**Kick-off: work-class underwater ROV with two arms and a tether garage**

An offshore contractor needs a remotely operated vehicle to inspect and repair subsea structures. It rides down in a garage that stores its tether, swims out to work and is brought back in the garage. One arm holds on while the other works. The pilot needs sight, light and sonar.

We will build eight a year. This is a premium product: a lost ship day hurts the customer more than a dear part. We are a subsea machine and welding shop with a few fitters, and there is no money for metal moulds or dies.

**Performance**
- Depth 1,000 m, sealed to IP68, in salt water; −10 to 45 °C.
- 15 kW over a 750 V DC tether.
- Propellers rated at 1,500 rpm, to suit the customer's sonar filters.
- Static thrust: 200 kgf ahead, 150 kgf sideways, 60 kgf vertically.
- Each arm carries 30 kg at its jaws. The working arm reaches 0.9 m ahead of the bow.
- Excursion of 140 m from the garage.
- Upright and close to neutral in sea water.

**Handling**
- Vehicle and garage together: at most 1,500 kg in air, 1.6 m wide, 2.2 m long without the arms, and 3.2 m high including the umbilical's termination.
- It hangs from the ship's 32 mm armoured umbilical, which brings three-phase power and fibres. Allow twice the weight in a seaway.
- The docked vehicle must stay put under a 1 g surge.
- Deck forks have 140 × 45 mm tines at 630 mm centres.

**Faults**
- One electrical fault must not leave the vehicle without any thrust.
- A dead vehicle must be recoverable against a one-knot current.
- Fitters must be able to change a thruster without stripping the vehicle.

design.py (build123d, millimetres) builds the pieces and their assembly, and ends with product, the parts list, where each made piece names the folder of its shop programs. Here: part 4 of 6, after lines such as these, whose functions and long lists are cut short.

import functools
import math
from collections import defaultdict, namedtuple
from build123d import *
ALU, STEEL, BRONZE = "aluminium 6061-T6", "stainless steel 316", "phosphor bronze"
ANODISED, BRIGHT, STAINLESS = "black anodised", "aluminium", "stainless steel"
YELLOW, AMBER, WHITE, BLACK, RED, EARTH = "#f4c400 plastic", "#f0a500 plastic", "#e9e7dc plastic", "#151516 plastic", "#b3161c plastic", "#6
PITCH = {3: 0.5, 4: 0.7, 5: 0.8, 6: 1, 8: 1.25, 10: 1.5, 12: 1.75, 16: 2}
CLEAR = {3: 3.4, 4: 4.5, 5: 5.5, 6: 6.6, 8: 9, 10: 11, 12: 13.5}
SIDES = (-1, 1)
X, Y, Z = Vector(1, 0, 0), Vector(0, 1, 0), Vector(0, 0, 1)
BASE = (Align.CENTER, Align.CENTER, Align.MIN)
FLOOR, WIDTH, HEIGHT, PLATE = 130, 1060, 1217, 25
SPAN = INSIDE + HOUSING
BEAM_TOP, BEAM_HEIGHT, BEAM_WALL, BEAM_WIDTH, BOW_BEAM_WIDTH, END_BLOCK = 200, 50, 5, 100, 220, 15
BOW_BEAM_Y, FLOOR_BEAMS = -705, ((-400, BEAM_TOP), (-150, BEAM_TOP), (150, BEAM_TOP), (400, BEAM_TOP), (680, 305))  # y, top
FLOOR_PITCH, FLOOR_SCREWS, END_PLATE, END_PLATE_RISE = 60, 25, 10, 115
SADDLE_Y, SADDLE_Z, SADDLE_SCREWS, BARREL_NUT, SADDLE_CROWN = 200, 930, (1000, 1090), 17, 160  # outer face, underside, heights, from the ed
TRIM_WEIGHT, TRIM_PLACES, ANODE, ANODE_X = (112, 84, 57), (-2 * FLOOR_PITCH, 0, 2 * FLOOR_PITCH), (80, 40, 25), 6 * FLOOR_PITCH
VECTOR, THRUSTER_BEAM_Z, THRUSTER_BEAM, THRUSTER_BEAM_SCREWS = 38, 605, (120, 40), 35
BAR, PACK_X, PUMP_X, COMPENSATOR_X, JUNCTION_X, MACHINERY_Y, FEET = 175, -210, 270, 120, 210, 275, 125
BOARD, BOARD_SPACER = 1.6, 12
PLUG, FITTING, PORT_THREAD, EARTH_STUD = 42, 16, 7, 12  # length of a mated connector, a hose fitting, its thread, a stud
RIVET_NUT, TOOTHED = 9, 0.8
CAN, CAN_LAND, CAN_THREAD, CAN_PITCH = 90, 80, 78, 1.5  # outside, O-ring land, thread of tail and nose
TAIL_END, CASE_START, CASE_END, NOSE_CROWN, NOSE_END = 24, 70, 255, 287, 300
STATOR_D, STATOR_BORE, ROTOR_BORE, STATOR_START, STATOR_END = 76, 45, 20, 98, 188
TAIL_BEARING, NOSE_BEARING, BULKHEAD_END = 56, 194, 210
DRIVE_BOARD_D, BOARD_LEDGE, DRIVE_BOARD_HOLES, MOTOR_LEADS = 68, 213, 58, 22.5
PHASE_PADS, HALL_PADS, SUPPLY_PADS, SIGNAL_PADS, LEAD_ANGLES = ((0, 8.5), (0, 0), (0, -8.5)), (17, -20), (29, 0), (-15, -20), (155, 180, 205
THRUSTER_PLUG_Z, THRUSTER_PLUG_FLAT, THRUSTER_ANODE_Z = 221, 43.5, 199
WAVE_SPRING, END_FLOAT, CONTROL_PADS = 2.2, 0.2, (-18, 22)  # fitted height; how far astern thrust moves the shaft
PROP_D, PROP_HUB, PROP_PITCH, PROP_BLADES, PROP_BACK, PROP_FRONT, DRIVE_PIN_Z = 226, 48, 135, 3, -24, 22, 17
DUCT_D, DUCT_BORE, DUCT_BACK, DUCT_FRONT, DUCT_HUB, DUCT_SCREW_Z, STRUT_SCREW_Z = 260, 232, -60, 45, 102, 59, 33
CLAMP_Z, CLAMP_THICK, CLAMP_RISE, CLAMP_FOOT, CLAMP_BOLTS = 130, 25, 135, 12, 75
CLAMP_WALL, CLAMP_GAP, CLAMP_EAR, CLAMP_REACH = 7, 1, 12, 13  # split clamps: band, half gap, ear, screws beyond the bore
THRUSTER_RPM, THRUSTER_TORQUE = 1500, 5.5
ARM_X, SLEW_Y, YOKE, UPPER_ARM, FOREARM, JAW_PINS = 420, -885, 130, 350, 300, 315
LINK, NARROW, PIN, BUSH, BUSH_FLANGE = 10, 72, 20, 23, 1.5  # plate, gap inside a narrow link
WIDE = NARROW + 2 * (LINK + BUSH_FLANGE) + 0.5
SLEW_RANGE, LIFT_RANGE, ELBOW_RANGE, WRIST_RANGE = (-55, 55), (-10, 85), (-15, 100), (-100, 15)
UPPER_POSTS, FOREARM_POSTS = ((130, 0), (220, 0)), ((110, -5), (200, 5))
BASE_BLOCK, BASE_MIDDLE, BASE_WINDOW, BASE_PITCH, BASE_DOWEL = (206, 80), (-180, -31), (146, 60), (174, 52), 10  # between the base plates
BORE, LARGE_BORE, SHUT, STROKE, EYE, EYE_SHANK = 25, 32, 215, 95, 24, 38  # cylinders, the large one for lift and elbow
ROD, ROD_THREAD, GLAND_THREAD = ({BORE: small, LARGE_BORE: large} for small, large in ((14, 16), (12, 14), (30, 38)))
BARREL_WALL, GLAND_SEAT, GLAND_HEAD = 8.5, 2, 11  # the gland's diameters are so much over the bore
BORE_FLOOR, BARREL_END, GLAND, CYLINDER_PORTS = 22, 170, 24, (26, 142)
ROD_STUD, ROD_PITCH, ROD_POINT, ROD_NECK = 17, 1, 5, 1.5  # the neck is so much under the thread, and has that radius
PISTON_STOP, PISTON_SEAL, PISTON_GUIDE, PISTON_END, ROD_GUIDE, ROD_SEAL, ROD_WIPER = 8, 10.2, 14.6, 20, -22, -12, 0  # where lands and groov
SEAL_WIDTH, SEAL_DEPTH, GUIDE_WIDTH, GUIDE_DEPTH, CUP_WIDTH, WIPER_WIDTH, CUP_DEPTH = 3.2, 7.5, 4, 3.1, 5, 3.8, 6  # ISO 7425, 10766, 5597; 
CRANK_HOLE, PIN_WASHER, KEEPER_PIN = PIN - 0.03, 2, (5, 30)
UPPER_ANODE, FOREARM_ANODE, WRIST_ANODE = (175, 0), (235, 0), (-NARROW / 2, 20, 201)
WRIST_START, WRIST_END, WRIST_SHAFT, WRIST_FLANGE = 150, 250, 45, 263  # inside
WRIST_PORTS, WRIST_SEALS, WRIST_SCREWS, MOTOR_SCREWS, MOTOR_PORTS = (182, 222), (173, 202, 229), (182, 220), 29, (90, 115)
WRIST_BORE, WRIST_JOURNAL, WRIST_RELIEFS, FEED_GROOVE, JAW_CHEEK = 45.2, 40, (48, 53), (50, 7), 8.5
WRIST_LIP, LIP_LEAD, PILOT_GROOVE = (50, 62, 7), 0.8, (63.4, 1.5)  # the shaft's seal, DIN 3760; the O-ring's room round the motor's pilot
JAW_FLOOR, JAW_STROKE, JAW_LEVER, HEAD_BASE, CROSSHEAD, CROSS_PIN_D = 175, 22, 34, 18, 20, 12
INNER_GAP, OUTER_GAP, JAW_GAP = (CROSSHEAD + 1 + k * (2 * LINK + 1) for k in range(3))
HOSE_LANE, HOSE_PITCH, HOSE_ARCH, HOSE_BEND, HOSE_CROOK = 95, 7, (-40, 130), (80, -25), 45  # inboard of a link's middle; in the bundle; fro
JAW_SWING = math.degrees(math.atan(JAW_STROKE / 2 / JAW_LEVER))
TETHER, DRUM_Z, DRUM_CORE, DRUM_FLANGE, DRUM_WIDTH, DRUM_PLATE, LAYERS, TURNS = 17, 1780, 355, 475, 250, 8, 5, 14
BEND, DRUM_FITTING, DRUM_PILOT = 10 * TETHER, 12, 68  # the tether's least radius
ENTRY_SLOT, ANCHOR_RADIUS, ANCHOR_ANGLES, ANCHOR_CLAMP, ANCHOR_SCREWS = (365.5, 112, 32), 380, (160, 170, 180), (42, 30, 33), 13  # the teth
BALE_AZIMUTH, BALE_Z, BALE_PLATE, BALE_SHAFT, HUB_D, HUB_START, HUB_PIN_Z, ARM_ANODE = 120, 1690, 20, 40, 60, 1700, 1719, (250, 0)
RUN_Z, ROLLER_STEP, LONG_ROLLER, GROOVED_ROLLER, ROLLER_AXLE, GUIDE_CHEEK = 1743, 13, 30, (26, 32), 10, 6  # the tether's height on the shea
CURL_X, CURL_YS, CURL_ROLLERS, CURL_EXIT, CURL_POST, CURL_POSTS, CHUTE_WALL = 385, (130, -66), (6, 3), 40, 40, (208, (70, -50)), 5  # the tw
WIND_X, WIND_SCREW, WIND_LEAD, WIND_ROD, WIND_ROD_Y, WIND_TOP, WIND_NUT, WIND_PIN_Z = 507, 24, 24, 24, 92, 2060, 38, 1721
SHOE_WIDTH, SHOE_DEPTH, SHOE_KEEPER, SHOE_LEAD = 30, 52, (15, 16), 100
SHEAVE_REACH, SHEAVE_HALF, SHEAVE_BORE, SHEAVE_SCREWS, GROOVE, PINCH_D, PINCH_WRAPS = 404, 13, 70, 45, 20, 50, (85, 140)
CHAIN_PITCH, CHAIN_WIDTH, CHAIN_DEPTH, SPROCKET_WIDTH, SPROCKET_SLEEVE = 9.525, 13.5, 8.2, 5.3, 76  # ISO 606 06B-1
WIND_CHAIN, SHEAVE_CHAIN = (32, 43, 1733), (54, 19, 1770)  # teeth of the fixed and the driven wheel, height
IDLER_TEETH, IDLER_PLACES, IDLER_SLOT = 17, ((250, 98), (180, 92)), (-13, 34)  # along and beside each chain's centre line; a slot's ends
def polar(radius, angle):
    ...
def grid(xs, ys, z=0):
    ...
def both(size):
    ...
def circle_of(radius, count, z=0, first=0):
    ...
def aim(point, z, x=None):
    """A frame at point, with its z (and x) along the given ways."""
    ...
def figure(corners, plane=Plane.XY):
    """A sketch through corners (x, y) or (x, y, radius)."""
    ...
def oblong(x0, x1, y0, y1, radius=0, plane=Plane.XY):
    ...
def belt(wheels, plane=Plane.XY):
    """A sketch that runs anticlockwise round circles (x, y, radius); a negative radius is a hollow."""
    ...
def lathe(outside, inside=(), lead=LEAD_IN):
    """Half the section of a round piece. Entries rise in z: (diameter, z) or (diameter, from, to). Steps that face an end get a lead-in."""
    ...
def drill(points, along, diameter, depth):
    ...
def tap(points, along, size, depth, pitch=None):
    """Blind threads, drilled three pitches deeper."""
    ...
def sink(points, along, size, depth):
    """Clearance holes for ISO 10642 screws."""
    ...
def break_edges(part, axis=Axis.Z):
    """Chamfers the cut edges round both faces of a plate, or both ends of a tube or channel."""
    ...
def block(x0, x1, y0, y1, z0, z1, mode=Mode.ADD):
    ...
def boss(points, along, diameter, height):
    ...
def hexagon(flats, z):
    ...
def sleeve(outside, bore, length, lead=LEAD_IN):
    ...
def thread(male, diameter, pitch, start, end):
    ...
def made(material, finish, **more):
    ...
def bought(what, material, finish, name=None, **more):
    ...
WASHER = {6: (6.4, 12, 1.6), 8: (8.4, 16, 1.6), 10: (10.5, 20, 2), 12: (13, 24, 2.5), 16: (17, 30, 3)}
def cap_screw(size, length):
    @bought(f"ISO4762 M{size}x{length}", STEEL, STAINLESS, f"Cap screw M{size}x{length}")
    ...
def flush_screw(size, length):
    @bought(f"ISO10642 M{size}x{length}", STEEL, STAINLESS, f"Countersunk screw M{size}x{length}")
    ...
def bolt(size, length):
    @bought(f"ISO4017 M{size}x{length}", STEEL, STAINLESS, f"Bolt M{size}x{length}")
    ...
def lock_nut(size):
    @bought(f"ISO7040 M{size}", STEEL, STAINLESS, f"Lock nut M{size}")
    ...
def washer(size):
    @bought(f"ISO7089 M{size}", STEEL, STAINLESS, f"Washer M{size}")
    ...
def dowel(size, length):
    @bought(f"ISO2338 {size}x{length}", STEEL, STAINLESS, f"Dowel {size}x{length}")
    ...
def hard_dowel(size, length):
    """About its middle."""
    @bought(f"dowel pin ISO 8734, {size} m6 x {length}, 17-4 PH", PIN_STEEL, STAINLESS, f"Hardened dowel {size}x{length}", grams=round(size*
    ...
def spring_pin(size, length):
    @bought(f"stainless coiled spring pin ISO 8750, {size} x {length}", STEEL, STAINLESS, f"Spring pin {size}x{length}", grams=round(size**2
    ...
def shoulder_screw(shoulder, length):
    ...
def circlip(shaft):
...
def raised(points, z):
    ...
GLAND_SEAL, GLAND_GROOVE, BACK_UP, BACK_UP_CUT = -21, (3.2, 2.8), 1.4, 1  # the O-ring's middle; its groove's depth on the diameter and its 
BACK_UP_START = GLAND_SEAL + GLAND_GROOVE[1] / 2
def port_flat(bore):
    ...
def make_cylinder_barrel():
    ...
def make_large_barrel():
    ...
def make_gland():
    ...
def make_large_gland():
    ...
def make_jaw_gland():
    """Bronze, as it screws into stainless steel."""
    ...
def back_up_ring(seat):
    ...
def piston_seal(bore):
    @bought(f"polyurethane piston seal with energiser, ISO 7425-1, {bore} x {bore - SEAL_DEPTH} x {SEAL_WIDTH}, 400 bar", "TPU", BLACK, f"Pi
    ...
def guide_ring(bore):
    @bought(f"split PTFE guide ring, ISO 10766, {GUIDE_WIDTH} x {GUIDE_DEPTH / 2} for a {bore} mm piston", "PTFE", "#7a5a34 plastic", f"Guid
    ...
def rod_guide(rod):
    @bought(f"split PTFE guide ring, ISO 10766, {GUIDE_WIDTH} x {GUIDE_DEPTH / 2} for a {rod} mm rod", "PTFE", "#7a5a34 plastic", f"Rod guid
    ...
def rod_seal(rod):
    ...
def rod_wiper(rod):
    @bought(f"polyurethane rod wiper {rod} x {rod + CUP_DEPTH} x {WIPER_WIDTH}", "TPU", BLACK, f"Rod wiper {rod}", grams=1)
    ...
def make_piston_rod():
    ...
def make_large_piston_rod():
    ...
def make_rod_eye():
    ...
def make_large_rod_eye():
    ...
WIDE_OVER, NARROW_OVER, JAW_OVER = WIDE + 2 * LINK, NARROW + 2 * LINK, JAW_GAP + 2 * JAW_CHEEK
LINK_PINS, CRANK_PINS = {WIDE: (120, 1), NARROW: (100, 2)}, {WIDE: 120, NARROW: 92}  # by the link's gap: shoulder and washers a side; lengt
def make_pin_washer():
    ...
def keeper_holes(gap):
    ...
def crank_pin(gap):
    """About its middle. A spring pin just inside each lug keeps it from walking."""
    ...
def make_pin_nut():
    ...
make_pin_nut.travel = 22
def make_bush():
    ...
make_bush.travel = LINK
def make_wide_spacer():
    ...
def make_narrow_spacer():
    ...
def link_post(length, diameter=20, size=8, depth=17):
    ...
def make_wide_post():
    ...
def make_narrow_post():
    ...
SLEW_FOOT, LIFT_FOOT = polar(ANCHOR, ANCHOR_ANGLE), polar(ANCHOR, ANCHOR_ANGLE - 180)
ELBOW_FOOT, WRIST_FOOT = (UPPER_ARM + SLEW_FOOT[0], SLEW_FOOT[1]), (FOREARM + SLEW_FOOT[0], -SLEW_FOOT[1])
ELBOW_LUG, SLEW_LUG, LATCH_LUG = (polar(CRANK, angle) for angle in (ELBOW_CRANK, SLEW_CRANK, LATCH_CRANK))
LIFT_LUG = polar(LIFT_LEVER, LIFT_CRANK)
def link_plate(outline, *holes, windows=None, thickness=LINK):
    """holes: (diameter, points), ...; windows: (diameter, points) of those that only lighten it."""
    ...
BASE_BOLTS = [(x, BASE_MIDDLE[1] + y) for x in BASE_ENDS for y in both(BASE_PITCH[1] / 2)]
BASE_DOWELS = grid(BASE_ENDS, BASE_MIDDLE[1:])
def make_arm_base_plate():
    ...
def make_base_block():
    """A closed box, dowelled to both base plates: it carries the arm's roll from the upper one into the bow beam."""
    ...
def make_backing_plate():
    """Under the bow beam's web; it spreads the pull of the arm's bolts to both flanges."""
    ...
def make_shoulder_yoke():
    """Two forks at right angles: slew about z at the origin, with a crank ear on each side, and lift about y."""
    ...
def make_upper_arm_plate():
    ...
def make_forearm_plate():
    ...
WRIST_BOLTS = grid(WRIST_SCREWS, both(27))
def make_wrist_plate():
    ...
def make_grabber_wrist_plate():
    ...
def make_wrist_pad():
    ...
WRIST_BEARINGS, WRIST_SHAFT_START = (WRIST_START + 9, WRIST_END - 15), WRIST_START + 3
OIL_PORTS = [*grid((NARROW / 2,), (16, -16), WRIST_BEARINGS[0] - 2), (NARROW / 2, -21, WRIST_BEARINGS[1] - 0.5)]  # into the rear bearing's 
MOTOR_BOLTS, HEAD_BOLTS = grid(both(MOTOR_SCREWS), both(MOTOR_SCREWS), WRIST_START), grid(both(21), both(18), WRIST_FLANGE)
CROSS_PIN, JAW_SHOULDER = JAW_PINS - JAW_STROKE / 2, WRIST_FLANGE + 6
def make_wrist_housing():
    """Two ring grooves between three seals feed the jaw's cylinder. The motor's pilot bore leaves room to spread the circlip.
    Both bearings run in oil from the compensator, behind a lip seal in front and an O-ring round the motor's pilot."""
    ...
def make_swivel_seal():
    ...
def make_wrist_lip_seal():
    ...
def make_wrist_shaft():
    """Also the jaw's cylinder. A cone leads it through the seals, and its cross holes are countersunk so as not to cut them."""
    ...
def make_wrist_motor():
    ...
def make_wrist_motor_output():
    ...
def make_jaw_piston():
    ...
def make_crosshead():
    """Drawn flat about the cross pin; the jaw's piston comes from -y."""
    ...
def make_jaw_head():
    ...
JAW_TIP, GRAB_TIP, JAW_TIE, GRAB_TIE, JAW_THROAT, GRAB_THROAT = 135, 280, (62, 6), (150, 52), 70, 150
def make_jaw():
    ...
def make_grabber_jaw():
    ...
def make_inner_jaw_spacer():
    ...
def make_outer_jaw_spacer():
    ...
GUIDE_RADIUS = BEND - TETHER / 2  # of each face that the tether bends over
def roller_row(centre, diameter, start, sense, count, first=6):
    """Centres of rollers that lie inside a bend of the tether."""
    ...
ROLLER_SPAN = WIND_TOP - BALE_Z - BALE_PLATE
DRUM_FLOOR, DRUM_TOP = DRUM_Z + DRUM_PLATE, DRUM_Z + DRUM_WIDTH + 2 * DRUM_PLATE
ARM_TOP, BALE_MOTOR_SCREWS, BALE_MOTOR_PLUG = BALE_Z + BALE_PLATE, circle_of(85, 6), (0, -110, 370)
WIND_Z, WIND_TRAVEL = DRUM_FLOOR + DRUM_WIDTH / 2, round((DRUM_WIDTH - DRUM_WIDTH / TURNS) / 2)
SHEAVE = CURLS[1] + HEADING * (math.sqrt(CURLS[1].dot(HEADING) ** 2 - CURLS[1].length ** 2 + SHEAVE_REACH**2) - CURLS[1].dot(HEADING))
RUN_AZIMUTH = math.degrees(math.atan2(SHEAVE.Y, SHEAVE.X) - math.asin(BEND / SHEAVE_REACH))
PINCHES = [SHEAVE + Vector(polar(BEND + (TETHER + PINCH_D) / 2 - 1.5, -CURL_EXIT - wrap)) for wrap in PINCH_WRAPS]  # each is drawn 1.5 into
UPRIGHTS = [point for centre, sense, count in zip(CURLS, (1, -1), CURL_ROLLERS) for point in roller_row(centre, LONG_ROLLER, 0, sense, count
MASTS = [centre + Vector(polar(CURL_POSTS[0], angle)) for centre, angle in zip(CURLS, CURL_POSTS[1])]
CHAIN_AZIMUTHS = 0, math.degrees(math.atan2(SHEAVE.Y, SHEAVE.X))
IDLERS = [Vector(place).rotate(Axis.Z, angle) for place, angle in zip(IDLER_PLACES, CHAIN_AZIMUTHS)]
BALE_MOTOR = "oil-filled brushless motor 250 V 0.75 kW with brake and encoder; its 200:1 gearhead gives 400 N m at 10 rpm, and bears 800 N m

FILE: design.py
@bought(BALE_MOTOR, ALU, ANODISED, grams=28000)
def make_bale_motor():
    with BuildPart() as part:
        revolve(lathe([(60.2, -DRUM_PLATE, 0), (200, 0, DRUM_FITTING), (150, DRUM_FITTING, 400)], lead=1), Axis.Z)
        boss([BALE_MOTOR_PLUG], Y, 18, 40)
        drill([(0, 0, -DRUM_PLATE)], Z, BALE_SHAFT + 0.1, DRUM_PLATE + 60)
        drill(BALE_MOTOR_SCREWS, Z, CLEAR[8], DRUM_FITTING)
    return part.part


@bought(BALE_MOTOR, STEEL, STAINLESS, grams=1400)
def make_bale_motor_output():
    """With its key; it is drilled together with the hub."""
    with BuildPart() as part:
        revolve(lathe([(BALE_SHAFT - 0.02, HUB_START + 2, DRUM_FLOOR + 60)], lead=1), Axis.Z)
        block(0, BALE_SHAFT / 2 + 3, -5.98, 5.98, HUB_PIN_Z + 9, DRUM_Z - 4)
        drill([(0, -BALE_SHAFT / 2, HUB_PIN_Z)], Y, 10, BALE_SHAFT)
    return part.part


@made(STEEL, STAINLESS)
def make_bale_hub():
    with BuildPart() as part:
        revolve(lathe([(HUB_D, HUB_START, DRUM_Z - 2)], [(BALE_SHAFT, HUB_START, DRUM_Z - 2)]), Axis.Z)
        block(0, BALE_SHAFT / 2 + 3.3, -6, 6, HUB_START, DRUM_Z, Mode.SUBTRACT)  # keyway, DIN 6885
        drill([(0, -HUB_D / 2, HUB_PIN_Z)], Y, 10, HUB_D)
    return part.part


QUADRANT = Vector(BEND, RUN_Z - BEND)  # radius and height of the bend that turns the tether down the drum's axis
QUADRANT_ROLLERS, QUADRANT_END = roller_row(QUADRANT, GROOVED_ROLLER[0], 90, 1, 7), BEND + 56
QUADRANT_KEEPERS = [Vector(QUADRANT_END - 10, RUN_Z + SHOE_KEEPER[1]), *[QUADRANT + Vector(polar(BEND + SHOE_KEEPER[1], angle)) for angle in (116, 150, 174)]]


@made(STEEL, STAINLESS)
def make_bale_arm():
    """The quadrant is welded to the straight edge beside the hub. Each chain's idler is set in a slot."""
    ears = lambda points, radius: [(point.X, point.Y, radius) for point in points]
    sheave_side = [(-130, -250, -100), *ears(PINCHES[::-1], 28), (190, -560, -120), (335, -410, 40)]
    outline = belt([(0, 0, 85), *sheave_side, *ears(MASTS[1:], 30), *ears(UPRIGHTS[:1], 24), *ears(MASTS[:1], 30), (290, 270, -90)])
    with BuildPart() as part:
        extrude(outline, amount=BALE_PLATE)
        extrude(figure([(215, -55, 30), (175, -375, 30), (305, -365, 30), (460, -195, 30), (460, -55, 30)]), amount=BALE_PLATE, mode=Mode.SUBTRACT)
        drill([(15, -400, 0)], Z, 100, BALE_PLATE)
        drill([(410, 105, 0)], Z, 130, BALE_PLATE)
        break_edges(part)
        drill([(0, 0, 0)], Z, HUB_D + 0.3, BALE_PLATE)
        extrude(Rot(0, 0, RUN_AZIMUTH) * oblong(16, QUADRANT_END + 15, -150, SHOE_WIDTH / 2 + LINK), amount=BALE_PLATE, mode=Mode.SUBTRACT)
        for (x, y), angle in zip(IDLER_PLACES, CHAIN_AZIMUTHS):
            extrude(Rot(0, 0, angle) * belt([(x, y + end, 7.25) for end in IDLER_SLOT]), amount=BALE_PLATE, mode=Mode.SUBTRACT)
        for diameter, points in ((BUSH, [(WIND_X, 0)]), (CLEAR[12], [(WIND_X, WIND_ROD_Y)]), (CLEAR[8], [ARM_ANODE, *UPRIGHTS]), (16, [SHEAVE]), (12, PINCHES)):
            drill(points, Z, diameter, BALE_PLATE)
    return part.part


def quadrant_plate(hole, thickness):
    """Drawn flat: x out from the drum's axis, y up. It is waisted beside the hub, and passes under the sheave's chain."""
    low, top = QUADRANT.Y, RUN_Z + SHOE_KEEPER[1] + 10
    inside = [(-27, low, 10), (45, low, 10), (85, BALE_Z - 25, 60), (QUADRANT_END, BALE_Z - 10, 10)]
    outside = [(QUADRANT_END, top, 9), (QUADRANT_END - 20, top, 9), (QUADRANT_END - 30, RUN_Z + 9, 6), (80, RUN_Z + 9, 10), (38, ARM_TOP - 5, 10), (38, BALE_Z - 5, 8), (0, BALE_Z - 10, 10), (-27, low + 30, 20)]
    return link_plate(figure(inside + outside), (hole, QUADRANT_ROLLERS + QUADRANT_KEEPERS), thickness=thickness)


@made(STEEL, STAINLESS)
def make_quadrant():
    return quadrant_plate(6, LINK)


@made(STEEL, STAINLESS)
def make_quadrant_cover():
    return quadrant_plate(CLEAR[6], GUIDE_CHEEK)


@made(STEEL, STAINLESS)
def make_curl_post():
    with BuildPart() as part:
        Cylinder(CURL_POST / 2, ROLLER_SPAN, align=BASE)
        tap([(0, 0, ROLLER_SPAN)], -Z, 12, 23)
    return part.part


@bought(f"two-part cable clamp DIN 3015-1, with ribbed elastomer insert for {TETHER} mm and stainless cover plate", "PP", BLACK, grams=55)
def make_tether_clamp():
    """Three of them, and three turns that the tether counter leaves on the drum, anchor the tether."""
    # Its halves are drawn as one, screwed down
    _, length, height = ANCHOR_CLAMP
    with BuildPart() as part:
        Box(*ANCHOR_CLAMP, align=BASE)
        drill([(0, -length / 2, height / 2)], Y, TETHER, length)
        drill(grid(both(ANCHOR_SCREWS), (0,)), Z, CLEAR[6], height)
    return part.part


GROOVE_RADIUS = GUIDE_RADIUS + GROOVE / 2
SHOE_ROLLERS = roller_row((0, -BEND), GROOVED_ROLLER[0], 90, -1, 3, 2)  # the tether comes along x through the origin, and bends toward -y
SHOE_SCREWS, SHOE_Y, SHOE_END = [*SHOE_ROLLERS, Vector(SHOE_KEEPER)], SHOE_ROLLERS[1].X, 80


@made("acetal (POM)", WHITE)
def make_grooved_roller():
    (waist, rim), half = GROOVED_ROLLER, SHOE_WIDTH / 2 - 0.3
    with BuildPart() as part:
        revolve(lathe([(rim, *both(half))], [(ROLLER_AXLE + 0.2, *both(half))]), Axis.Z)
        Torus((waist + GROOVE) / 2, GROOVE / 2, mode=Mode.SUBTRACT)
    return part.part


@bought(f"stainless spacer {ROLLER_AXLE} x 6.4 x {SHOE_WIDTH}", STEEL, STAINLESS, grams=11)
def make_keeper():
    """A grooved roller's axle; bare, it keeps a slack tether on the rollers."""
    return sleeve(ROLLER_AXLE, 6.4, SHOE_WIDTH, 0)


@made(STEEL, STAINLESS)
def make_shoe():
    """The outer cheek of three rollers."""
    first, _, last, keeper = [(point.X, point.Y, 10) for point in SHOE_SCREWS]
    return link_plate(belt([first, last, (last[0], -10, 10), keeper]), (CLEAR[6], SHOE_SCREWS), thickness=GUIDE_CHEEK)


@made(STEEL, STAINLESS)
def make_shoe_post():
    """Drawn as its shoe is, which hangs upside down."""
    return link_plate(figure([(-6, -SHOE_DEPTH, 6), (SHOE_END, -SHOE_DEPTH, 6), (SHOE_END, RUN_Z - ARM_TOP), (-6, RUN_Z - ARM_TOP)]), (6, SHOE_SCREWS))


SHEAVE_BOLTS = circle_of(SHEAVE_SCREWS, 4)


@made(ALU, ANODISED)
def make_sheave_half():
    """Two of them meet at z = 0."""
    with BuildPart() as part:
        Cylinder(BEND + 6, SHEAVE_HALF, align=BASE)
        Torus(GROOVE_RADIUS, GROOVE / 2, mode=Mode.SUBTRACT)
        drill([(0, 0, 0), *circle_of(105, 4, first=45)], Z, SHEAVE_BORE, SHEAVE_HALF)
        sink(raised(SHEAVE_BOLTS, SHEAVE_HALF), -Z, 6, SHEAVE_HALF)
    return part.part


def pitch_radius(teeth):
    return CHAIN_PITCH / 2 / math.sin(math.pi / teeth)


def sprocket_rim(teeth, z):
    # The teeth, which lie inside the chain, are left off
    return 2 * pitch_radius(teeth) - CHAIN_DEPTH, z - SPROCKET_WIDTH / 2, z + SPROCKET_WIDTH / 2


CLUTCH_FACE, SHEAVE_AXLE = RUN_Z - SHEAVE_HALF, 50


@bought(f"stainless slip clutch 25 N m with freewheel and 06B sprocket of {SHEAVE_CHAIN[1]} teeth, on polymer bearings, bore {PIN}", STEEL, STAINLESS, grams=1600,
        threads=[thread(False, 6, 1, (x, y, CLUTCH_FACE), (x, y, CLUTCH_FACE - 12)) for x, y, _ in SHEAVE_BOLTS])
def make_sheave_clutch():
    """Paying out, it drives the sheave 12 to 33 % faster than the drum gives tether, and slips at a pull of 150 N; hauling in, it runs free."""
    # Its two sides are drawn as one
    rim, head = sprocket_rim(*SHEAVE_CHAIN[1:]), ARM_TOP + SHEAVE_AXLE - 0.2
    outside = [(40, ARM_TOP + 0.1, CLUTCH_FACE - 12), (110, CLUTCH_FACE - 12, CLUTCH_FACE), (SHEAVE_BORE - 0.1, CLUTCH_FACE, RUN_Z + SHEAVE_HALF), (40, RUN_Z + SHEAVE_HALF, rim[1]), rim]
    with BuildPart() as part:
        revolve(lathe(outside, [(PIN + 0.04, ARM_TOP + 0.1, head), (31, head, rim[2])], 0), Axis.Z)
        drill(raised(SHEAVE_BOLTS, CLUTCH_FACE), -Z, 6, 12)
    return part.part


PINCH = f"soft polyurethane pressure roller {PINCH_D} x 16 on a stainless stud M12"


@bought(PINCH, STEEL, STAINLESS, grams=90, threads=[thread(True, 12, PITCH[12], 0, -18)])
def make_pinch_stud():
    middle = RUN_Z - ARM_TOP
    with BuildPart() as part:
        revolve(lathe([(12, -18, middle + 8.1), (18, middle + 8.1, middle + 11)], lead=0), Axis.Z)
        extrude(hexagon(19, 0), amount=middle - 8.1)
    return part.part


@bought(PINCH, "TPU", "#d9822b plastic", grams=35)
def make_pinch_roller():
    with BuildPart() as part:
        ends = [RUN_Z - ARM_TOP + z for z in both(8)]
        revolve(lathe([(PINCH_D, *ends)], [(12.1, *ends)], 1), Axis.Z)
    return part.part


@made(STEEL, STAINLESS)
def make_sprocket_sleeve():
    """Hangs from the drum round the arm's hub, and holds the two fixed wheels. Its spigot takes the motor's pilot, so that they lie true to the arm's axis."""
    start, end = 0.5 - DRUM_PLATE, DRUM_Z - WIND_CHAIN[2] + 5
    with BuildPart() as part:
        revolve(lathe([(DRUM_PILOT, start, 0), (SPROCKET_SLEEVE, 0, end)], [(60.25, start, 0), (SPROCKET_SLEEVE - 12, 0, end)]), Axis.Z)
    return part.part


def idler(name, z):
    """Stud and wheel of a chain's idler at that height."""
    what, rise = f"stainless idler sprocket 06B-1, {IDLER_TEETH} teeth, on a polymer bearing and a stud M12 x 40, {z - ARM_TOP} high", z - ARM_TOP

    @bought(what, STEEL, STAINLESS, f"{name} idler stud", grams=50 + 4 * rise, threads=[thread(True, 12, PITCH[12], 0, -40)])
    def make_idler_stud():
        with BuildPart() as part:
            revolve(lathe([(12, -40, rise + 5.1), (18, rise + 5.1, rise + 7)], lead=0), Axis.Z)
            extrude(hexagon(27, 0), amount=rise - 8.1)
        return part.part

    @bought(what, STEEL, STAINLESS, f"{name} idler", grams=80)
    def make_idler():
        rim = sprocket_rim(IDLER_TEETH, rise)
        with BuildPart() as part:
            revolve(lathe([(26, rise - 8, rim[1]), rim, (26, rim[2], rise + 5)], [(12.1, rise - 8, rise + 5)], 0), Axis.Z)
        return part.part

    return make_idler_stud, make_idler


WIND_IDLER, SHEAVE_IDLER = idler("Level wind", WIND_CHAIN[2]), idler("Sheave", SHEAVE_CHAIN[2])


@functools.cache
def plate_wheel(teeth):
    @bought(f"stainless plate wheel 06B-1, {teeth} teeth, bored {SPROCKET_SLEEVE}", STEEL, STAINLESS, f"Plate wheel {teeth}")
    def make_plate_wheel():
        _, *ends = rim = sprocket_rim(teeth, 0)
        with BuildPart() as part:
            revolve(lathe([rim], [(SPROCKET_SLEEVE + 0.1, *ends)], 0), Axis.Z)
        return part.part

    return make_plate_wheel


@bought(f"stainless sprocket 06B-1, {WIND_CHAIN[1]} teeth, hub 40, bored {PIN} and cross-drilled", STEEL, STAINLESS, grams=620)
def make_level_wind_sprocket():
    rim, low = sprocket_rim(*WIND_CHAIN[1:]), ARM_TOP + BUSH_FLANGE
    with BuildPart() as part:
        revolve(lathe([(40, low, rim[1]), rim], [(PIN, low, rim[2])], 0), Axis.Z)
        drill([(-20, 0, WIND_PIN_Z)], X, 6, 40)
    return part.part


def roller_chain(fixed, driven, z, centre, jockey):
    # Drawn as a plain band
    band = lambda offset: belt([(0, 0, pitch_radius(fixed) + offset), (centre[0], centre[1], pitch_radius(driven) + offset), (jockey.X, jockey.Y, pitch_radius(IDLER_TEETH) + offset)], Plane.XY.offset(z))
    with BuildPart() as part:
        extrude(band(CHAIN_DEPTH / 2), amount=CHAIN_WIDTH / 2, both=True)
        extrude(band(-CHAIN_DEPTH / 2), amount=CHAIN_WIDTH, both=True, mode=Mode.SUBTRACT)
    return part.part


@bought("stainless roller chain 06B-1, 146 links", STEEL, STAINLESS, grams=560)
def make_level_wind_chain():
    return roller_chain(*WIND_CHAIN, (WIND_X, 0), IDLERS[0])


@bought("stainless roller chain 06B-1, 124 links", STEEL, STAINLESS, grams=480)
def make_sheave_chain():
    return roller_chain(*SHEAVE_CHAIN, tuple(SHEAVE), IDLERS[1])


REVERSER = f"self-reversing lead screw {WIND_SCREW} mm with follower nut, lead {WIND_LEAD}, stroke {2 * WIND_TRAVEL}"
NUT_DROP = -SHOE_ROLLERS[1].Y


@bought(REVERSER, STEEL, STAINLESS, grams=1150)
def make_level_wind_screw():
    """Its chain turns it by one pitch of the tether for each turn of the arm."""
    low, high = sprocket_rim(*WIND_CHAIN[1:])[2], WIND_TOP - BUSH_FLANGE - 0.3
    with BuildPart() as part:
        revolve(lathe([(PIN - 0.02, ARM_TOP - LINK, low), (WIND_SCREW, low, high), (PIN - 0.02, high, WIND_TOP + LINK)]), Axis.Z)
        drill([(-PIN / 2, 0, WIND_PIN_Z)], X, 6, PIN)
    return part.part


@bought(REVERSER, BRONZE, "bronze", grams=230, threads=[thread(False, 6, 1, (WIND_NUT / 2, 0, 0), (WIND_SCREW / 2, 0, 0))])
def make_level_wind_nut():
    with BuildPart() as part:
        revolve(lathe([(WIND_NUT - 0.1, -20, 20)], [(WIND_SCREW + 0.1, -20, 20)]), Axis.Z)
        drill([(0, 0, 0)], X, 6, WIND_NUT)
    return part.part


@made(STEEL, STAINLESS)
def make_level_wind_rod():
    return link_post(WIND_TOP - ARM_TOP, WIND_ROD, 12, 23)


@made(STEEL, STAINLESS)
def make_level_wind_tie():
    """Lies on the two curl posts, and holds the upper ends of screw, rod and rollers. Drawn as the arm is."""
    aft, fore = [(point.X, point.Y, CURL_POST / 2) for point in MASTS]
    outline = belt([fore, *[(point.X, point.Y, 18) for point in (UPRIGHTS[-3], UPRIGHTS[0])], aft, (UPRIGHTS[-4].X, UPRIGHTS[-4].Y, 18), (0, 0, -DRUM_FLANGE)])
    return link_plate(outline, (BUSH, [(WIND_X, 0)]), (CLEAR[12], [(WIND_X, WIND_ROD_Y), *MASTS]), (CLEAR[8], UPRIGHTS))


FAIRLEAD_FACE = CURL_X + BEND - SHOE_WIDTH / 2 - WIND_X


@made("acetal (POM)", WHITE)
def make_fairlead():
    """Carries a shoe along the rod, driven by the screw on the z axis; the tether runs at z = 0. The shoe's second screw goes on into the nut."""
    height, end = SHOE_DEPTH + 26, WIND_ROD_Y + 21
    places = [(FAIRLEAD_FACE, SHOE_Y - x, z) for x, z, _ in SHOE_SCREWS]
    with BuildPart() as part:
        extrude(figure([(FAIRLEAD_FACE, SHOE_Y - SHOE_END - 4, 6), (FAIRLEAD_FACE, SHOE_Y + 14), (19, end, 14), (-21, end, 14), (-25, -26, 14)], Plane.XY.offset(-SHOE_DEPTH)), amount=height)
        drill([(0, 0, -SHOE_DEPTH)], Z, WIND_NUT, height)
        drill([(0, WIND_ROD_Y, -SHOE_DEPTH)], Z, WIND_ROD + 0.3, height)
        drill(places[1:2], -X, CLEAR[6], FAIRLEAD_FACE)
        tap([places[0], *places[2:]], -X, 6, 22)
    return part.part


# ---------------------------------------------------------------- putting it together

PLACES, BODIES, STROKES = defaultdict(list), defaultdict(list, garage=[]), {}
JOINS, JOINTS, LOOPS, COUPLES, DRIVES, TOOLS, STOPS, CABLES = [], [], [], [], [], [], [], []


def numbers(vector):
    return [round(value, 5) for value in vector]


class Unit:
    """A sub-assembly as the fitter builds it: its frame in the product, its body, and its steps in order."""

    def __init__(self, name, body, at=Location()):
        self.name, self.body, self.at, self.steps = name, body, at, []

    def point(self, point):
        return (self.at * Pos(Vector(point))).position

    def way(self, way):
        return (self.point(way) - self.point((0, 0, 0))).normalized()

    def place(self, maker, at=Location(), body=None, **joins):
        """A copy, joined to others by press=, glue=, weld=, crimp= or clamp=."""
        PLACES[maker.piece].append(self.at * at)
        copy = f"{maker.piece}-{len(PLACES[maker.piece])}"
        BODIES[body or self.body].append(copy)
        for how, others in joins.items():
            JOINS.extend([copy, other, how] for other in ([others] if isinstance(others, str) else others))
        return copy

    def step(self, copies, way=None, travel=0, **more):
        move = {"from": numbers(self.way(way)), "travel": travel} if way is not None else {}
        self.steps.append({"put": copies, **move, **more})

    def put(self, maker, at=Location(), way=None, travel=0, body=None, **joins):
        copy = self.place(maker, at, body, **joins)
        self.step([copy], way, travel)
        return copy

    def fasten(self, maker, points, way, body=None, travel=0, **joins):
        """Screws, nuts or fittings that come from one side."""
        copies = [self.place(maker, aim(point, way), body, **joins) for point in points]
        self.step(copies, way, travel or maker.travel + 5)
        return copies

    def washered(self, screw, size, points, way):
        """Screws that bear on plastic."""
        self.fasten(washer(size), points, way)
        self.fasten(screw, [Vector(point) + Vector(way) * WASHER[size][2] for point in points], way)

    def bonded(self, screw, points, way):
        """M8 screws that bond an anodised housing to the frame, and so to its anodes."""
        self.fasten(make_toothed_washer, points, way)
        self.fasten(screw, [Vector(point) + Vector(way) * TOOTHED for point in points], way)

    def bolt_through(self, screw, size, points, way, grip):
        self.fasten(screw, points, way)
        self.fasten(lock_nut(size), [Vector(point) - Vector(way) * grip for point in points], -Vector(way))

    def bearing(self, number, z, way, travel, inner, outer):
        """Both rings of a bearing on the z axis; inner and outer are (body, copy that the ring is pressed to)."""
        rings = [self.place(bearing(number, ring), Pos(0, 0, z), body, press=seat or []) for ring, (body, seat) in (("inner", inner), ("outer", outer))]
        self.step(rings, way, travel)
        return rings

    def take(self, unit, way=None, travel=0, **more):
        self.steps.append({"group": unit.name, "steps": unit.steps})
        self.step([f"@{unit.name}"], way, travel, **more)

    def joint(self, name, kind, on, moves, at=(0, 0, 0), axis=Z, **more):
        JOINTS.append({"name": name, "type": kind, "on": on, "moves": moves, "at": numbers(self.point(at)), "axis": numbers(self.way(axis)), **more})

    def mouth(self, point, way, length, body=None):
        """Where a cable or hose leaves its plug: body, point, way."""
        return body or self.body, self.point(Vector(point) + Vector(way) * length), self.way(way)

    def wire(self, diameter, *stations):
        """A lead inside this unit; stations are (point, way) in its frame."""
        lead(diameter, *[self.mouth(point, way, 0) for point, way in stations], finish=RED)


def lead(diameter, start, *rest, finish="black rubber"):
    """A cable or hose from mouth to mouth, through stations (body, point) or (body, point, way)."""
    *middle, (body, end, way) = rest
    run = [(b, Vector(p), *map(Vector, w)) for b, p, *w in (start, *middle, (body, end, -Vector(way)))]
    through = []
    for k, (body, point, *way) in enumerate(run):
        way = way[0] if way else (point - run[k - 1][1]).normalized() + (run[k + 1][1] - point).normalized()
        through.append([body, numbers(point), numbers(way.normalized())])
    CABLES.append({"d": diameter, "finish": finish, "through": through})


def copies(maker):
    return [place * maker() for place in PLACES[maker.piece]]


def close_clamp(unit, cap, bore, at, held):
    """Lays a cap on what lies in a split clamp, and draws it down."""
    frame = Unit("", unit.body, at)
    up = frame.way(Y)
    unit.put(cap, at, up, bore, clamp=held)
    unit.fasten(cap_screw(6, 25), [frame.point(p) for p in grid(both(bore / 2 + CLAMP_REACH), (CLAMP_GAP + CLAMP_EAR,))], up)


def wire_thruster(unit, board):
    """Three phases and the 250 V pair are soldered under the board; three ribbons pass round its edge to their sockets."""
    *phases, hall = [[((*polar(MOTOR_LEADS + 1, angle), STATOR_END), Z), ((*polar(MOTOR_LEADS, angle), BULKHEAD_END), Z)] for angle in LEAD_ANGLES]
    for run, pad in zip(phases, PHASE_PADS):
        unit.wire(2.3, *run, ((*pad, board), -Z))
    plug = lambda y: ((THRUSTER_PLUG_FLAT - 7, y, THRUSTER_PLUG_Z - 2), -X)
    for y in both(2.4):
        unit.wire(2.3, plug(y), ((SUPPLY_PADS[0], y, board), -Z))
    for run, socket in ((hall, HALL_PADS), ([plug(-4), ((5, -20, BOARD_LEDGE + 5), -X)], SIGNAL_PADS), ([plug(4), ((5, 20, BOARD_LEDGE + 5), -X)], CONTROL_PADS)):
        out = Vector(socket).normalized()
        unit.wire(1.2, *run, (out * (DRIVE_BOARD_D / 2 + 1) + Z * board, Z), (out * (DRIVE_BOARD_D / 2 - 4) + Z * (board + 9), -out), ((*socket, board + BOARD), Z))


def build_thruster(name, at, propeller):
    """Returns the unit, its case and its plug."""
    spin = f"{name} rotor"
    unit, rotor, tail = Unit(name, "vehicle", at), Unit(spin, spin, at), Unit(f"{name} tail", "vehicle", at)
    case = unit.put(make_thruster_case)
    stator = unit.put(make_thruster_stator, way=-Z, travel=130, glue=case)
    shaft = rotor.put(make_thruster_shaft)
    magnets = rotor.put(make_thruster_rotor, way=Z, travel=115, glue=shaft)
    rotor.bearing(6003, NOSE_BEARING, Z, 20, (spin, shaft), ("vehicle", None))
    rotor.bearing(6003, TAIL_BEARING, -Z, 120, (spin, shaft), ("vehicle", None))
    unit.take(rotor, -Z, 150)
    cone = tail.put(make_thruster_tail)
    tail.put(make_wave_spring, Pos(0, 0, TAIL_BEARING - WAVE_SPRING), Z, 45)
    tail.put(o_ring(75, 3), Pos(0, 0, CASE_START + 5), Z, 30)
    tail.put(make_lip_seal, Pos(0, 0, TAIL_END + 1), -Z, 15, press=cone)
    unit.take(tail, -Z, 150)
    unit.fasten(make_connector, [(THRUSTER_PLUG_FLAT, 0, THRUSTER_PLUG_Z)], X)
    unit.fasten(make_stud_anode, [(THRUSTER_PLUG_FLAT, 0, THRUSTER_ANODE_Z)], X)
    posts, board = grid((0,), both(DRIVE_BOARD_HOLES / 2), BOARD_LEDGE), BOARD_LEDGE + BOARD_SPACER
    unit.fasten(make_board_spacer, posts, Z)
    unit.put(make_drive_board, Pos(0, 0, board), Z, 60)
    unit.fasten(cap_screw(3, 6), raised(posts, board + BOARD), Z)
    nose = Unit(f"{name} nose", "vehicle", at)
    nose.put(make_thruster_nose)
    nose.fasten(make_thruster_bellows, [(0, 0, NOSE_CROWN)], -Z)
    nose.put(o_ring(75, 3), Pos(0, 0, CASE_END - 5), -Z, 30)
    unit.take(nose, Z, 40)
    unit.put(dowel(5, 36), aim((-18, 0, DRIVE_PIN_Z), X), X, 32, spin, press=shaft)
    duct = Unit(f"{name} duct", "vehicle", at)
    duct.put(make_duct_spider)
    duct.put(make_duct, way=-Z, travel=30)
    for way in DUCT_SCREWS:
        duct.fasten(make_strut_screw, [Z * STRUT_SCREW_Z - way * DUCT_D / 2], -way)
    unit.take(duct, -Z, 130)
    for way in DUCT_SCREWS:
        unit.fasten(flush_screw(5, 12), [way * DUCT_HUB / 2 + Z * DUCT_SCREW_Z], way)
    unit.put(propeller, way=-Z, travel=100, body=spin)
    unit.fasten(washer(12), [(0, 0, PROP_BACK)], -Z, spin)
    unit.fasten(lock_nut(12), [(0, 0, PROP_BACK - WASHER[12][2])], -Z, spin)
    wire_thruster(unit, board)
    unit.joint(name, "hinge", "vehicle", spin)
    DRIVES.append({"joint": name, "by": [stator, magnets], "rated": THRUSTER_TORQUE, "peak": 2 * THRUSTER_TORQUE, "speed": 6 * THRUSTER_RPM, "brake": False})
    return unit, case, unit.mouth((THRUSTER_PLUG_FLAT, 0, THRUSTER_PLUG_Z), X, PLUG)


CYLINDERS = {BORE: (make_cylinder_barrel, make_piston_rod, make_gland, make_rod_eye), LARGE_BORE: (make_large_barrel, make_large_piston_rod, make_large_gland, make_large_rod_eye)}


def fit_piston(unit, maker, closure, bore, body, floor, mouth, end, out=0):
    """Seals, gland and end piece (maker, place) go on the rod while a key can hold it; then all goes into the bore. Returns rod and end piece."""
    rod, cap = Unit(body, body, unit.at), Unit(f"{unit.name} gland", unit.body, unit.at * Pos(0, 0, mouth))
    piston = rod.put(maker, Pos(0, 0, out))
    rod.put(guide_ring(bore), Pos(0, 0, out + floor + PISTON_GUIDE), -Z, 20)
    rod.put(piston_seal(bore), Pos(0, 0, out + floor + PISTON_SEAL + 0.1), -Z, 20)
    cap.put(closure)
    cap.put(back_up_ring(bore + GLAND_SEAT), Pos(0, 0, BACK_UP_START), -Z, 10)
    cap.put(o_ring(bore + GLAND_SEAT - 3.5, 2), Pos(0, 0, GLAND_SEAL), -Z, 10)
    cap.put(rod_guide(ROD[bore]), Pos(0, 0, ROD_GUIDE), -Z, 10)
    cap.put(rod_seal(ROD[bore]), Pos(0, 0, ROD_SEAL), Z, 20)
    cap.put(rod_wiper(ROD[bore]), Pos(0, 0, ROD_WIPER), Z, 10)
    rod.take(cap, Z, 160)
    tip = rod.put(*end, Z, ROD_STUD + ROD_POINT + 5)
    unit.take(rod, Z, 150)
    return piston, tip


def build_cylinder(name, bore, foot_body, foot, crank_body, crank, ports):
    """foot and crank are frames whose z lies along the pins; ports is the way that the ports should face."""
    along, pin = crank.position - foot.position, Plane(foot).z_dir
    at = aim(foot.position, along, pin if along.cross(pin).dot(ports) > 0 else -pin)
    unit, rod, out = Unit(f"{name} cylinder", f"{name} barrel", at), f"{name} rod", along.length - SHUT
    tube, piston, closure, eye = CYLINDERS[bore]
    unit.parts = [unit.put(tube), fit_piston(unit, piston, closure, bore, rod, BORE_FLOOR, BARREL_END, (eye, aim((0, 0, along.length), X, Y)), out)[0]]
    points = [(0, port_flat(bore), z) for z in CYLINDER_PORTS]
    unit.fasten(make_hose_fitting, points, Y)
    unit.ports = [unit.mouth(point, Y, FITTING) for point in points]
    unit.joint(f"{name} cylinder foot", "hinge", foot_body, unit.body, axis=X)
    unit.bore, unit.rod, unit.foot_body, unit.pins = bore, rod, foot_body, (foot.position, crank.position)
    LOOPS.append({"between": [rod, crank_body], "at": numbers(crank.position), "axis": numbers(pin)})
    return unit


def cylinder_rating(bore, bar=BAR):
    """Rated by its pull; its peak is the push."""
    push = bar / 10 * math.pi * bore**2 / 4
    return {"rated": round(push * (1 - (ROD[bore] / bore) ** 2)), "peak": round(push)}


def cylinder_joint(name, on, moves, frame, limits, pose, cylinder, bar=BAR):
    """A hinge and the cylinder that works it."""
    foot, crank = (pin - frame.position for pin in cylinder.pins)
    axis, sense = Axis((0, 0, 0), Plane(frame).z_dir), -1 if cylinder.foot_body == moves else 1
    STROKES[name] = lambda angle: round((crank.rotate(axis, sense * angle) - foot).length - (crank - foot).length, 2)
    swing = [limit - pose for limit in limits]
    cylinder.joint(f"{name} cylinder", "slide", cylinder.body, cylinder.rod, (0, 0, BARREL_END), range=sorted(map(STROKES[name], swing)))
    Unit("", on, frame).joint(name, "hinge", on, moves, range=swing)
    DRIVES.append({"joint": f"{name} cylinder", "by": cylinder.parts, **cylinder_rating(cylinder.bore, bar), "speed": 25, "brake": True})


def swung(angles):
    """The strokes that turn these hinges by so many degrees."""
    return {f"{name} cylinder": STROKES[name](angle) for name, angle in angles.items()}


class Link(Unit):
    """Two plates with what lies between them."""

    def plates(self, maker, gap, posts, post, pivots=(), anode=None):
        pair = [self.put(maker, Pos(0, 0, -gap / 2 - LINK))]
        self.step([self.place(post, Pos(*point)) for point in posts], Z, 10)
        self.fasten(cap_screw(8, 25), [(*point, -gap / 2 - LINK) for point in posts], -Z)
        pair.append(self.put(maker, Pos(0, 0, gap / 2), Z, 10))
        self.fasten(cap_screw(8, 25), [(*point, gap / 2 + LINK) for point in posts], Z)
        self.bushes(pair, pivots)
        for side in SIDES if anode else ():
            self.fasten(make_stud_anode, [(*anode, side * gap / 2)], -side * Z)
        return pair

    def bushes(self, pair, pivots):
        for side, plate in zip(SIDES, pair):
            if pivots:
                self.fasten(make_bush, [(*point, side * NARROW_OVER / 2) for point in pivots], side * Z, press=plate)

    def pin_crank(self, cylinder, lug, holders, gap=NARROW):
        self.take(cylinder, (self.at.inverse() * Pos(cylinder.at.position)).position - Vector(lug), 60)
        out = Vector(lug).normalized()
        pin = self.put(crank_pin(gap), aim(lug, Z, out), Z, CRANK_PINS[gap] + 5, press=holders)
        keepers = [aim(Vector(*lug, z) - out * KEEPER_PIN[1] / 2, out) for z in keeper_holes(gap)]
        self.step([self.place(spring_pin(*KEEPER_PIN), at, press=pin) for at in keepers], out, KEEPER_PIN[1] + 5)


def pin_link(unit, frame, body, point, gap=WIDE, spacers=None, head=1):
    """A shoulder screw through a link's plates; at a cylinder's foot, with the spacers that come from that side."""
    local, over = Unit("", body, unit.at.inverse() * frame), gap + 2 * LINK
    if spacers is not None:
        maker = make_wide_spacer if gap == WIDE else make_narrow_spacer
        for side in SIDES:
            unit.put(maker, local.at * aim((*point, side * (EYE / 2 + 0.1)), side * Z), local.way(spacers), 45, body)
    way, (length, washers) = local.way(head * Z), LINK_PINS[gap]
    middle = local.point((*point, 0))
    for side in SIDES:
        for k in range(washers):
            unit.fasten(make_pin_washer, [middle + way * side * (over / 2 + k * PIN_WASHER)], way * side, body, 5)
    top = middle + way * (over / 2 + washers * PIN_WASHER)
    unit.fasten(shoulder_screw(PIN, length), [top], way, body)
    unit.fasten(make_pin_nut, [top - way * length], -way, body)

def build_hand(name, frame, grabber):
    """Roll motor, wrist and jaws. Returns the link, its plates, and its hose ports: two for the roll, two for the jaw and one for the bearings' oil."""
    body, roll, piston_body = f"{name} hand", f"{name} wrist shaft", f"{name} jaw piston"
    hand, wrist = Link(body, body, frame), Unit(f"{name} wrist", body, frame * aim((0, 0, 0), X, Y))
    housing = wrist.put(make_wrist_housing)
    for z, way in zip(WRIST_SEALS, (-Z, Z, Z)):
        wrist.put(make_swivel_seal, Pos(0, 0, z + 0.1 - SEAL_WIDTH / 2), way, 50)
    spindle = Unit(roll, roll, wrist.at)
    shaft = spindle.put(make_wrist_shaft)
    spindle.put(make_wrist_lip_seal, Pos(0, 0, WRIST_END - WRIST_LIP[2]), -Z, 100, body, press=housing)  # a split shim under the flange presses it home
    spindle.bearing(6809, WRIST_BEARINGS[1], -Z, 95, (roll, shaft), (body, None))
    wrist.take(spindle, Z, 100)
    wrist.bearing(6808, WRIST_BEARINGS[0], -Z, 20, (roll, shaft), (body, None))
    wrist.put(circlip(WRIST_JOURNAL), Pos(0, 0, WRIST_BEARINGS[0]), -Z, 15, roll)
    wrist.fasten(make_stud_anode, [WRIST_ANODE], -X)
    wrist.put(o_ring(58, 2), Pos(0, 0, WRIST_START + PILOT_GROOVE[1] / 2), -Z, 10)
    motor = [wrist.place(make_wrist_motor), wrist.place(make_wrist_motor_output, body=roll)]
    wrist.step(motor, -Z, 25)
    wrist.fasten(cap_screw(6, 25), raised(MOTOR_BOLTS, WRIST_START - 12), -Z)
    inside = Unit(f"{name} jaw cylinder", roll, wrist.at)
    inside.steps = wrist.steps
    jaw_piston, crosshead = fit_piston(inside, make_jaw_piston, make_jaw_gland, BORE, piston_body, JAW_FLOOR, WRIST_FLANGE, (make_crosshead, aim((0, 0, CROSS_PIN), -Y, X)))
    head = inside.put(make_jaw_head, way=Z, travel=60)
    inside.fasten(cap_screw(6, 30), raised(HEAD_BOLTS, WRIST_FLANGE + HEAD_BASE), Z)
    inside.put(hard_dowel(CROSS_PIN_D, 60), aim((0, 0, CROSS_PIN), Y), Y, 80, piston_body, press=crosshead)
    points = [(33, 0, z) for z in MOTOR_PORTS] + [(NARROW / 2, 0, z) for z in WRIST_PORTS] + OIL_PORTS
    wrist.fasten(make_hose_fitting, points, X)
    *ports, rear, front = [wrist.mouth(point, X, FITTING) for point in points]
    lead(6, rear, (body, (rear[1] + front[1]) / 2 + rear[2] * 30), front)
    hand.take(wrist)
    maker, tie, throat = (make_grabber_jaw, GRAB_TIE, GRAB_THROAT) if grabber else (make_jaw, JAW_TIE, JAW_THROAT)
    for side, which, spacer, gap, length in ((1, "inner", make_inner_jaw_spacer, INNER_GAP, 50), (-1, "outer", make_outer_jaw_spacer, OUTER_GAP, 70)):
        pair = Unit(f"{name} {which} jaw", f"{name} {which} jaw", frame * aim((JAW_PINS, side * JAW_LEVER, 0), side * Z, X))
        pair.put(maker, Pos(0, 0, -gap / 2 - LINK))
        pair.put(spacer, Pos(*tie, -gap / 2), Z, 10)
        pair.put(maker, Pos(0, 0, gap / 2), Z, 10)
        pair.bolt_through(cap_screw(6, length), 6, [(*tie, gap / 2 + LINK)], Z, gap + 2 * LINK)
        hand.take(pair, (math.sin(math.radians(JAW_SWING)), side * math.cos(math.radians(JAW_SWING)), 0), 110)
        hand.fasten(shoulder_screw(12, round(JAW_OVER)), [(JAW_PINS, side * JAW_LEVER, JAW_OVER / 2)], Z, roll)
        hand.fasten(lock_nut(10), [(JAW_PINS, side * JAW_LEVER, -JAW_OVER / 2)], -Z, roll)
        pair.joint(pair.name, "hinge", roll, pair.body, range=[0, round(2 * JAW_SWING, 2)])
        LOOPS.append({"type": "slot", "between": [pair.body, piston_body], "at": numbers(hand.point((CROSS_PIN, 0, 0))), "axis": numbers(hand.way(Z)), "along": numbers(pair.way((*polar(1, -90 - JAW_SWING), 0)))})
    gap, plates = NARROW if grabber else WIDE, []
    turned = Location() if grabber else Rot(180, 0, 0)
    for side in SIDES:
        if not grabber:
            hand.put(make_wrist_pad, aim((0, 0, side * NARROW / 2), side * Z, X), side * Z, 10)
        plates.append(hand.put(make_grabber_wrist_plate if grabber else make_wrist_plate, Pos(0, 0, side * (gap + LINK) / 2) * turned * Pos(0, 0, -LINK / 2), side * Z, 10))
        hand.fasten(cap_screw(8, 25 if grabber else 35), raised(WRIST_BOLTS, side * (gap / 2 + LINK)), side * Z)
    hand.bushes(plates, [(0, 0)] if grabber else [])
    wrist.joint(f"{name} roll", "hinge", body, roll, (0, 0, WRIST_END))
    wrist.joint(f"{name} grip", "slide", roll, piston_body, (0, 0, WRIST_END), range=[0, JAW_STROKE])
    DRIVES.append({"joint": f"{name} roll", "by": motor, "rated": 40, "peak": 44, "speed": 180, "brake": True})
    DRIVES.append({"joint": f"{name} grip", "by": [shaft, jaw_piston], **cylinder_rating(BORE), "speed": 15, "brake": True})
    TOOLS.append({"on": head, "at": numbers(hand.point((JAW_PINS + throat, 0, 0))), "payload_kg": 30})
    return hand, plates, ports


def build_arm(vehicle, name, side, pose):
    """Bolts an arm to the bow beam. Returns each function's two ports, and with the jaw's the one for the bearings' oil, with the points that their hoses pass."""
    slew, lift, elbow, *wrist = pose
    origin = (side * ARM_X, SLEW_Y, BEAM_TOP + WIDE_OVER / 2)
    base = aim(origin, -side * Z, -Y)  # y points inboard
    yoke = Link(f"{name} shoulder", f"{name} yoke", aim(origin, Z, -Y) * Rot(0, 0, slew))
    shoulder = yoke.at * aim((YOKE, 0, 0), -Y, X)
    upper = Link(f"{name} upper arm", f"{name} upper arm", shoulder * Rot(0, 0, lift))
    bent = upper.at * Pos(UPPER_ARM, 0) * Rot(0, 0, elbow)
    arm = Unit(name, "vehicle", upper.at)

    fork = arm.place(make_shoulder_yoke, upper.at.inverse() * yoke.at, yoke.body)
    yoke.step([fork])
    yoke.bushes([fork, fork], [(0, 0)])
    slew_lug = (SLEW_LUG[0], -side * SLEW_LUG[1])
    slewer = build_cylinder(f"{name} slew", BORE, "vehicle", base * Pos(*SLEW_FOOT), yoke.body, yoke.at * Pos(*slew_lug), -side * X)
    yoke.pin_crank(slewer, slew_lug, fork)
    front = Link("", yoke.body, shoulder)
    front.steps = arm.steps
    arm.take(yoke)
    front.bushes([fork, fork], [(0, 0)])
    lifter = build_cylinder(f"{name} lift", LARGE_BORE, upper.body, upper.at * Pos(*LIFT_FOOT), yoke.body, shoulder * Pos(*LIFT_LUG), upper.way(-Y))
    front.pin_crank(lifter, LIFT_LUG, fork)
    upper.plates(make_upper_arm_plate, WIDE, UPPER_POSTS, make_wide_post, anode=UPPER_ANODE)
    arm.take(upper, (1, 1, 0), 160)
    pin_link(arm, upper.at, upper.body, (0, 0))
    pin_link(arm, upper.at, upper.body, LIFT_FOOT, spacers=-Y)

    if wrist:
        fore = Link(f"{name} forearm", f"{name} forearm", bent)
        plates = fore.plates(make_forearm_plate, NARROW, FOREARM_POSTS, make_narrow_post, [(0, 0), (FOREARM, 0)], FOREARM_ANODE)
    else:
        fore, plates, hand_ports = build_hand(name, bent, True)
        hand = fore
    bender = build_cylinder(f"{name} elbow", LARGE_BORE, upper.body, upper.at * Pos(*ELBOW_FOOT), fore.body, bent * Pos(*ELBOW_LUG), upper.way(Y))
    fore.pin_crank(bender, ELBOW_LUG, plates)
    arm.take(fore, Y, 150)
    pin_link(arm, upper.at, upper.body, (UPPER_ARM, 0))
    pin_link(arm, upper.at, upper.body, ELBOW_FOOT, spacers=Y)
    cylinder_joint(f"{name} slew", "vehicle", yoke.body, yoke.at, SLEW_RANGE, slew, slewer)
    cylinder_joint(f"{name} lift", yoke.body, upper.body, upper.at, LIFT_RANGE, lift, lifter)
    cylinder_joint(f"{name} elbow", upper.body, fore.body, bent, ELBOW_RANGE, elbow, bender)

    # The hoses rise in an arch, which is their slack for the slew. They pass each other joint across the end of its pin, where they need nearly one length in every pose.
    beside = lambda link, x, y, angle=0: link.mouth((x, y, side * HOSE_LANE), polar(1, angle), 0)
    run, offset = HOSE_BEND
    reach = [beside(front, HOSE_ARCH[0] - YOKE, HOSE_ARCH[1], 10), beside(front, -run, 35, -50), beside(upper, run, offset, 5)]
    functions = [(slewer.ports, []), (lifter.ports, [*reach, beside(upper, 165, -110, -90)]), (bender.ports, [*reach, beside(upper, 175, 110, 90)])]
    reach.append(beside(upper, UPPER_ARM - run, offset))
    if wrist:
        hand, plates, hand_ports = build_hand(name, bent * Pos(FOREARM, 0) * Rot(0, 0, wrist[0]), False)
        lug = (ELBOW_LUG[0], -ELBOW_LUG[1])
        nodder = build_cylinder(f"{name} wrist", BORE, fore.body, bent * Pos(*WRIST_FOOT), hand.body, hand.at * Pos(*lug), fore.way(-Y))
        hand.pin_crank(nodder, lug, plates, WIDE)
        arm.take(hand, polar(1, elbow - 80), 150)
        pin_link(arm, hand.at, hand.body, (0, 0))
        pin_link(arm, bent, fore.body, WRIST_FOOT, NARROW, spacers=-Y)
        cylinder_joint(f"{name} wrist", fore.body, hand.body, hand.at, WRIST_RANGE, wrist[0], nodder)
        reach.append(beside(fore, run, offset))
        functions.append((nodder.ports, [*reach, beside(fore, 140, -100, -90)]))
        reach.append(beside(fore, FOREARM - run, 0))
    reach.append(beside(hand, 50, 0))
    functions += [(hand_ports[:2], [*reach, beside(hand, 105, 55, 90)]), (hand_ports[2:], [*reach, beside(hand, 180, 60, 70)])]

    mount = Unit(f"{name} on its base", "vehicle", base)
    box = mount.put(make_base_block)
    lower = mount.put(make_arm_base_plate, Pos(0, 0, -WIDE_OVER / 2), -Z, 15)
    mount.take(arm, X + Y, 300)
    for way, plate in ((-1, lower), (1, mount.put(make_arm_base_plate, Pos(0, 0, WIDE / 2), Z, 15))):
        mount.fasten(dowel(BASE_DOWEL, 24), raised(BASE_DOWELS, way * (WIDE_OVER / 2 - 24.5)), way * Z, travel=30, press=[box, plate])
    pin_link(mount, base, "vehicle", (0, 0), head=side)
    pin_link(mount, base, "vehicle", SLEW_FOOT, spacers=Y, head=side)
    vehicle.take(mount, path=[[0, 0, 18], [0, -500, 0]])
    tops = [Vector(*tuple(mount.point(point))[:2], BEAM_TOP + WIDE_OVER) for point in BASE_BOLTS]
    vehicle.put(make_backing_plate, Pos(0, 0, -(WIDE_OVER + LINK) / 2 - BEAM_WALL) * base * Pos(0, 0, -LINK / 2), -Z, 50)
    vehicle.fasten(bolt(12, 150), raised(tops, BEAM_TOP - BEAM_WALL - LINK), -Z)
    vehicle.step([vehicle.place(lock_nut(12), Pos(top)) for top in tops], path=[[0, 0, 28], [-side * 210, 0, 0], [0, -500, 0]])
    return functions


def build_beam(name, maker, end, at, drop=0):
    """A beam with a tapped block welded into each end."""
    unit = Unit(name, "vehicle", at)
    beam = unit.put(maker)
    for side in SIDES:
        unit.put(end, aim((side * (SPAN - END_BLOCK), 0, -drop), side * X, Y), side * X, 25, weld=beam)
    return unit


def build_bow_beam():
    unit = Unit("bow beam", "vehicle", Pos(0, BOW_BEAM_Y, BEAM_TOP))
    beam = unit.put(make_bow_beam)
    for side in SIDES:
        unit.put(make_bow_beam_end, aim((side * (SPAN - END_PLATE), 0, 0), side * X, side * Y), side * X, 25, weld=beam)
    return unit


def fit_anode(unit, point, grip, length):
    """A slab under a beam whose top is at point."""
    unit.put(make_anode, Pos(Vector(point) - Z * (grip + ANODE[2])), -Z, 50)
    unit.fasten(make_toothed_washer, [point], Z)
    unit.bolt_through(bolt(8, length), 8, [Vector(point) + Z * TOOTHED], Z, TOOTHED + grip + ANODE[2])


def screw_frame(vehicle, side, length, places, size=8):
    vehicle.fasten(flush_screw(size, length), [(side * WIDTH / 2, y, z) for y, z in places], side * X)


def house(vehicle, member):
    """Stands a cross member in its housing in the port frame, and screws it fast."""
    vehicle.take(member, -X, 30)
    screw_frame(vehicle, 1, *MEMBERS[member.name][:2])


def nutted_plate(name, maker, at, ys):
    unit = Unit(name, "vehicle", at)
    unit.put(maker)
    unit.step([unit.place(make_barrel_nut, Pos(*point)) for point in grid(both(SPAN - BARREL_NUT), ys)], Z, 30)
    return unit


def mount_thruster(unit, name, clamp, plug, right_handed, *path):
    frame = Unit("", "vehicle", clamp)
    thruster, case, mouth = build_thruster(name, aim(frame.point((0, 0, -CLAMP_Z)), frame.way(Z), plug), make_right_propeller if right_handed else make_left_propeller)
    unit.take(thruster, path=[numbers(move) for move in path])
    close_clamp(unit, make_thruster_cap, CAN, clamp, case)
    return mouth


def build_thruster_bank(end, centre, plugs):
    """A beam with a vectored pair of thrusters on each side."""
    bank = Unit(f"{end} thruster bank", "vehicle")
    bank.take(build_beam(f"{end} thruster beam", make_thruster_beam, make_thruster_beam_end, Pos(0, centre.Y, THRUSTER_BEAM_Z)))
    fit_anode(bank, (0, centre.Y, THRUSTER_BEAM_Z + THRUSTER_BEAM[1] / 2), THRUSTER_BEAM[1], 80)
    grip = THRUSTER_BEAM[1] + 2 * CLAMP_FOOT
    for side, hand in zip(SIDES, ("starboard", "port")):
        nose = Vector((side if end == "stern" else -side) * NOSE_WAY.X, NOSE_WAY.Y)
        middle = Vector(side * abs(centre.X), centre.Y, THRUSTER_BEAM_Z)
        clamps = {up: aim(middle + Z * up * (THRUSTER_BEAM[1] / 2 + CLAMP_RISE), nose, (up * Z).cross(nose)) for up in (1, -1)}
        for up, clamp in clamps.items():
            bank.put(make_thruster_bracket, clamp, up * Z, 20)
        bank.bolt_through(bolt(8, 80), 8, [middle + Z * grip / 2 + Z.cross(nose) * k * CLAMP_BOLTS for k in SIDES], Z, grip)
        for up, level in ((1, "upper"), (-1, "lower")):
            plugs[side].append(mount_thruster(bank, f"{hand} {end} {level} thruster", clamps[up], Z.cross(nose) * -side, up == side, up * Z * 50))
    return bank
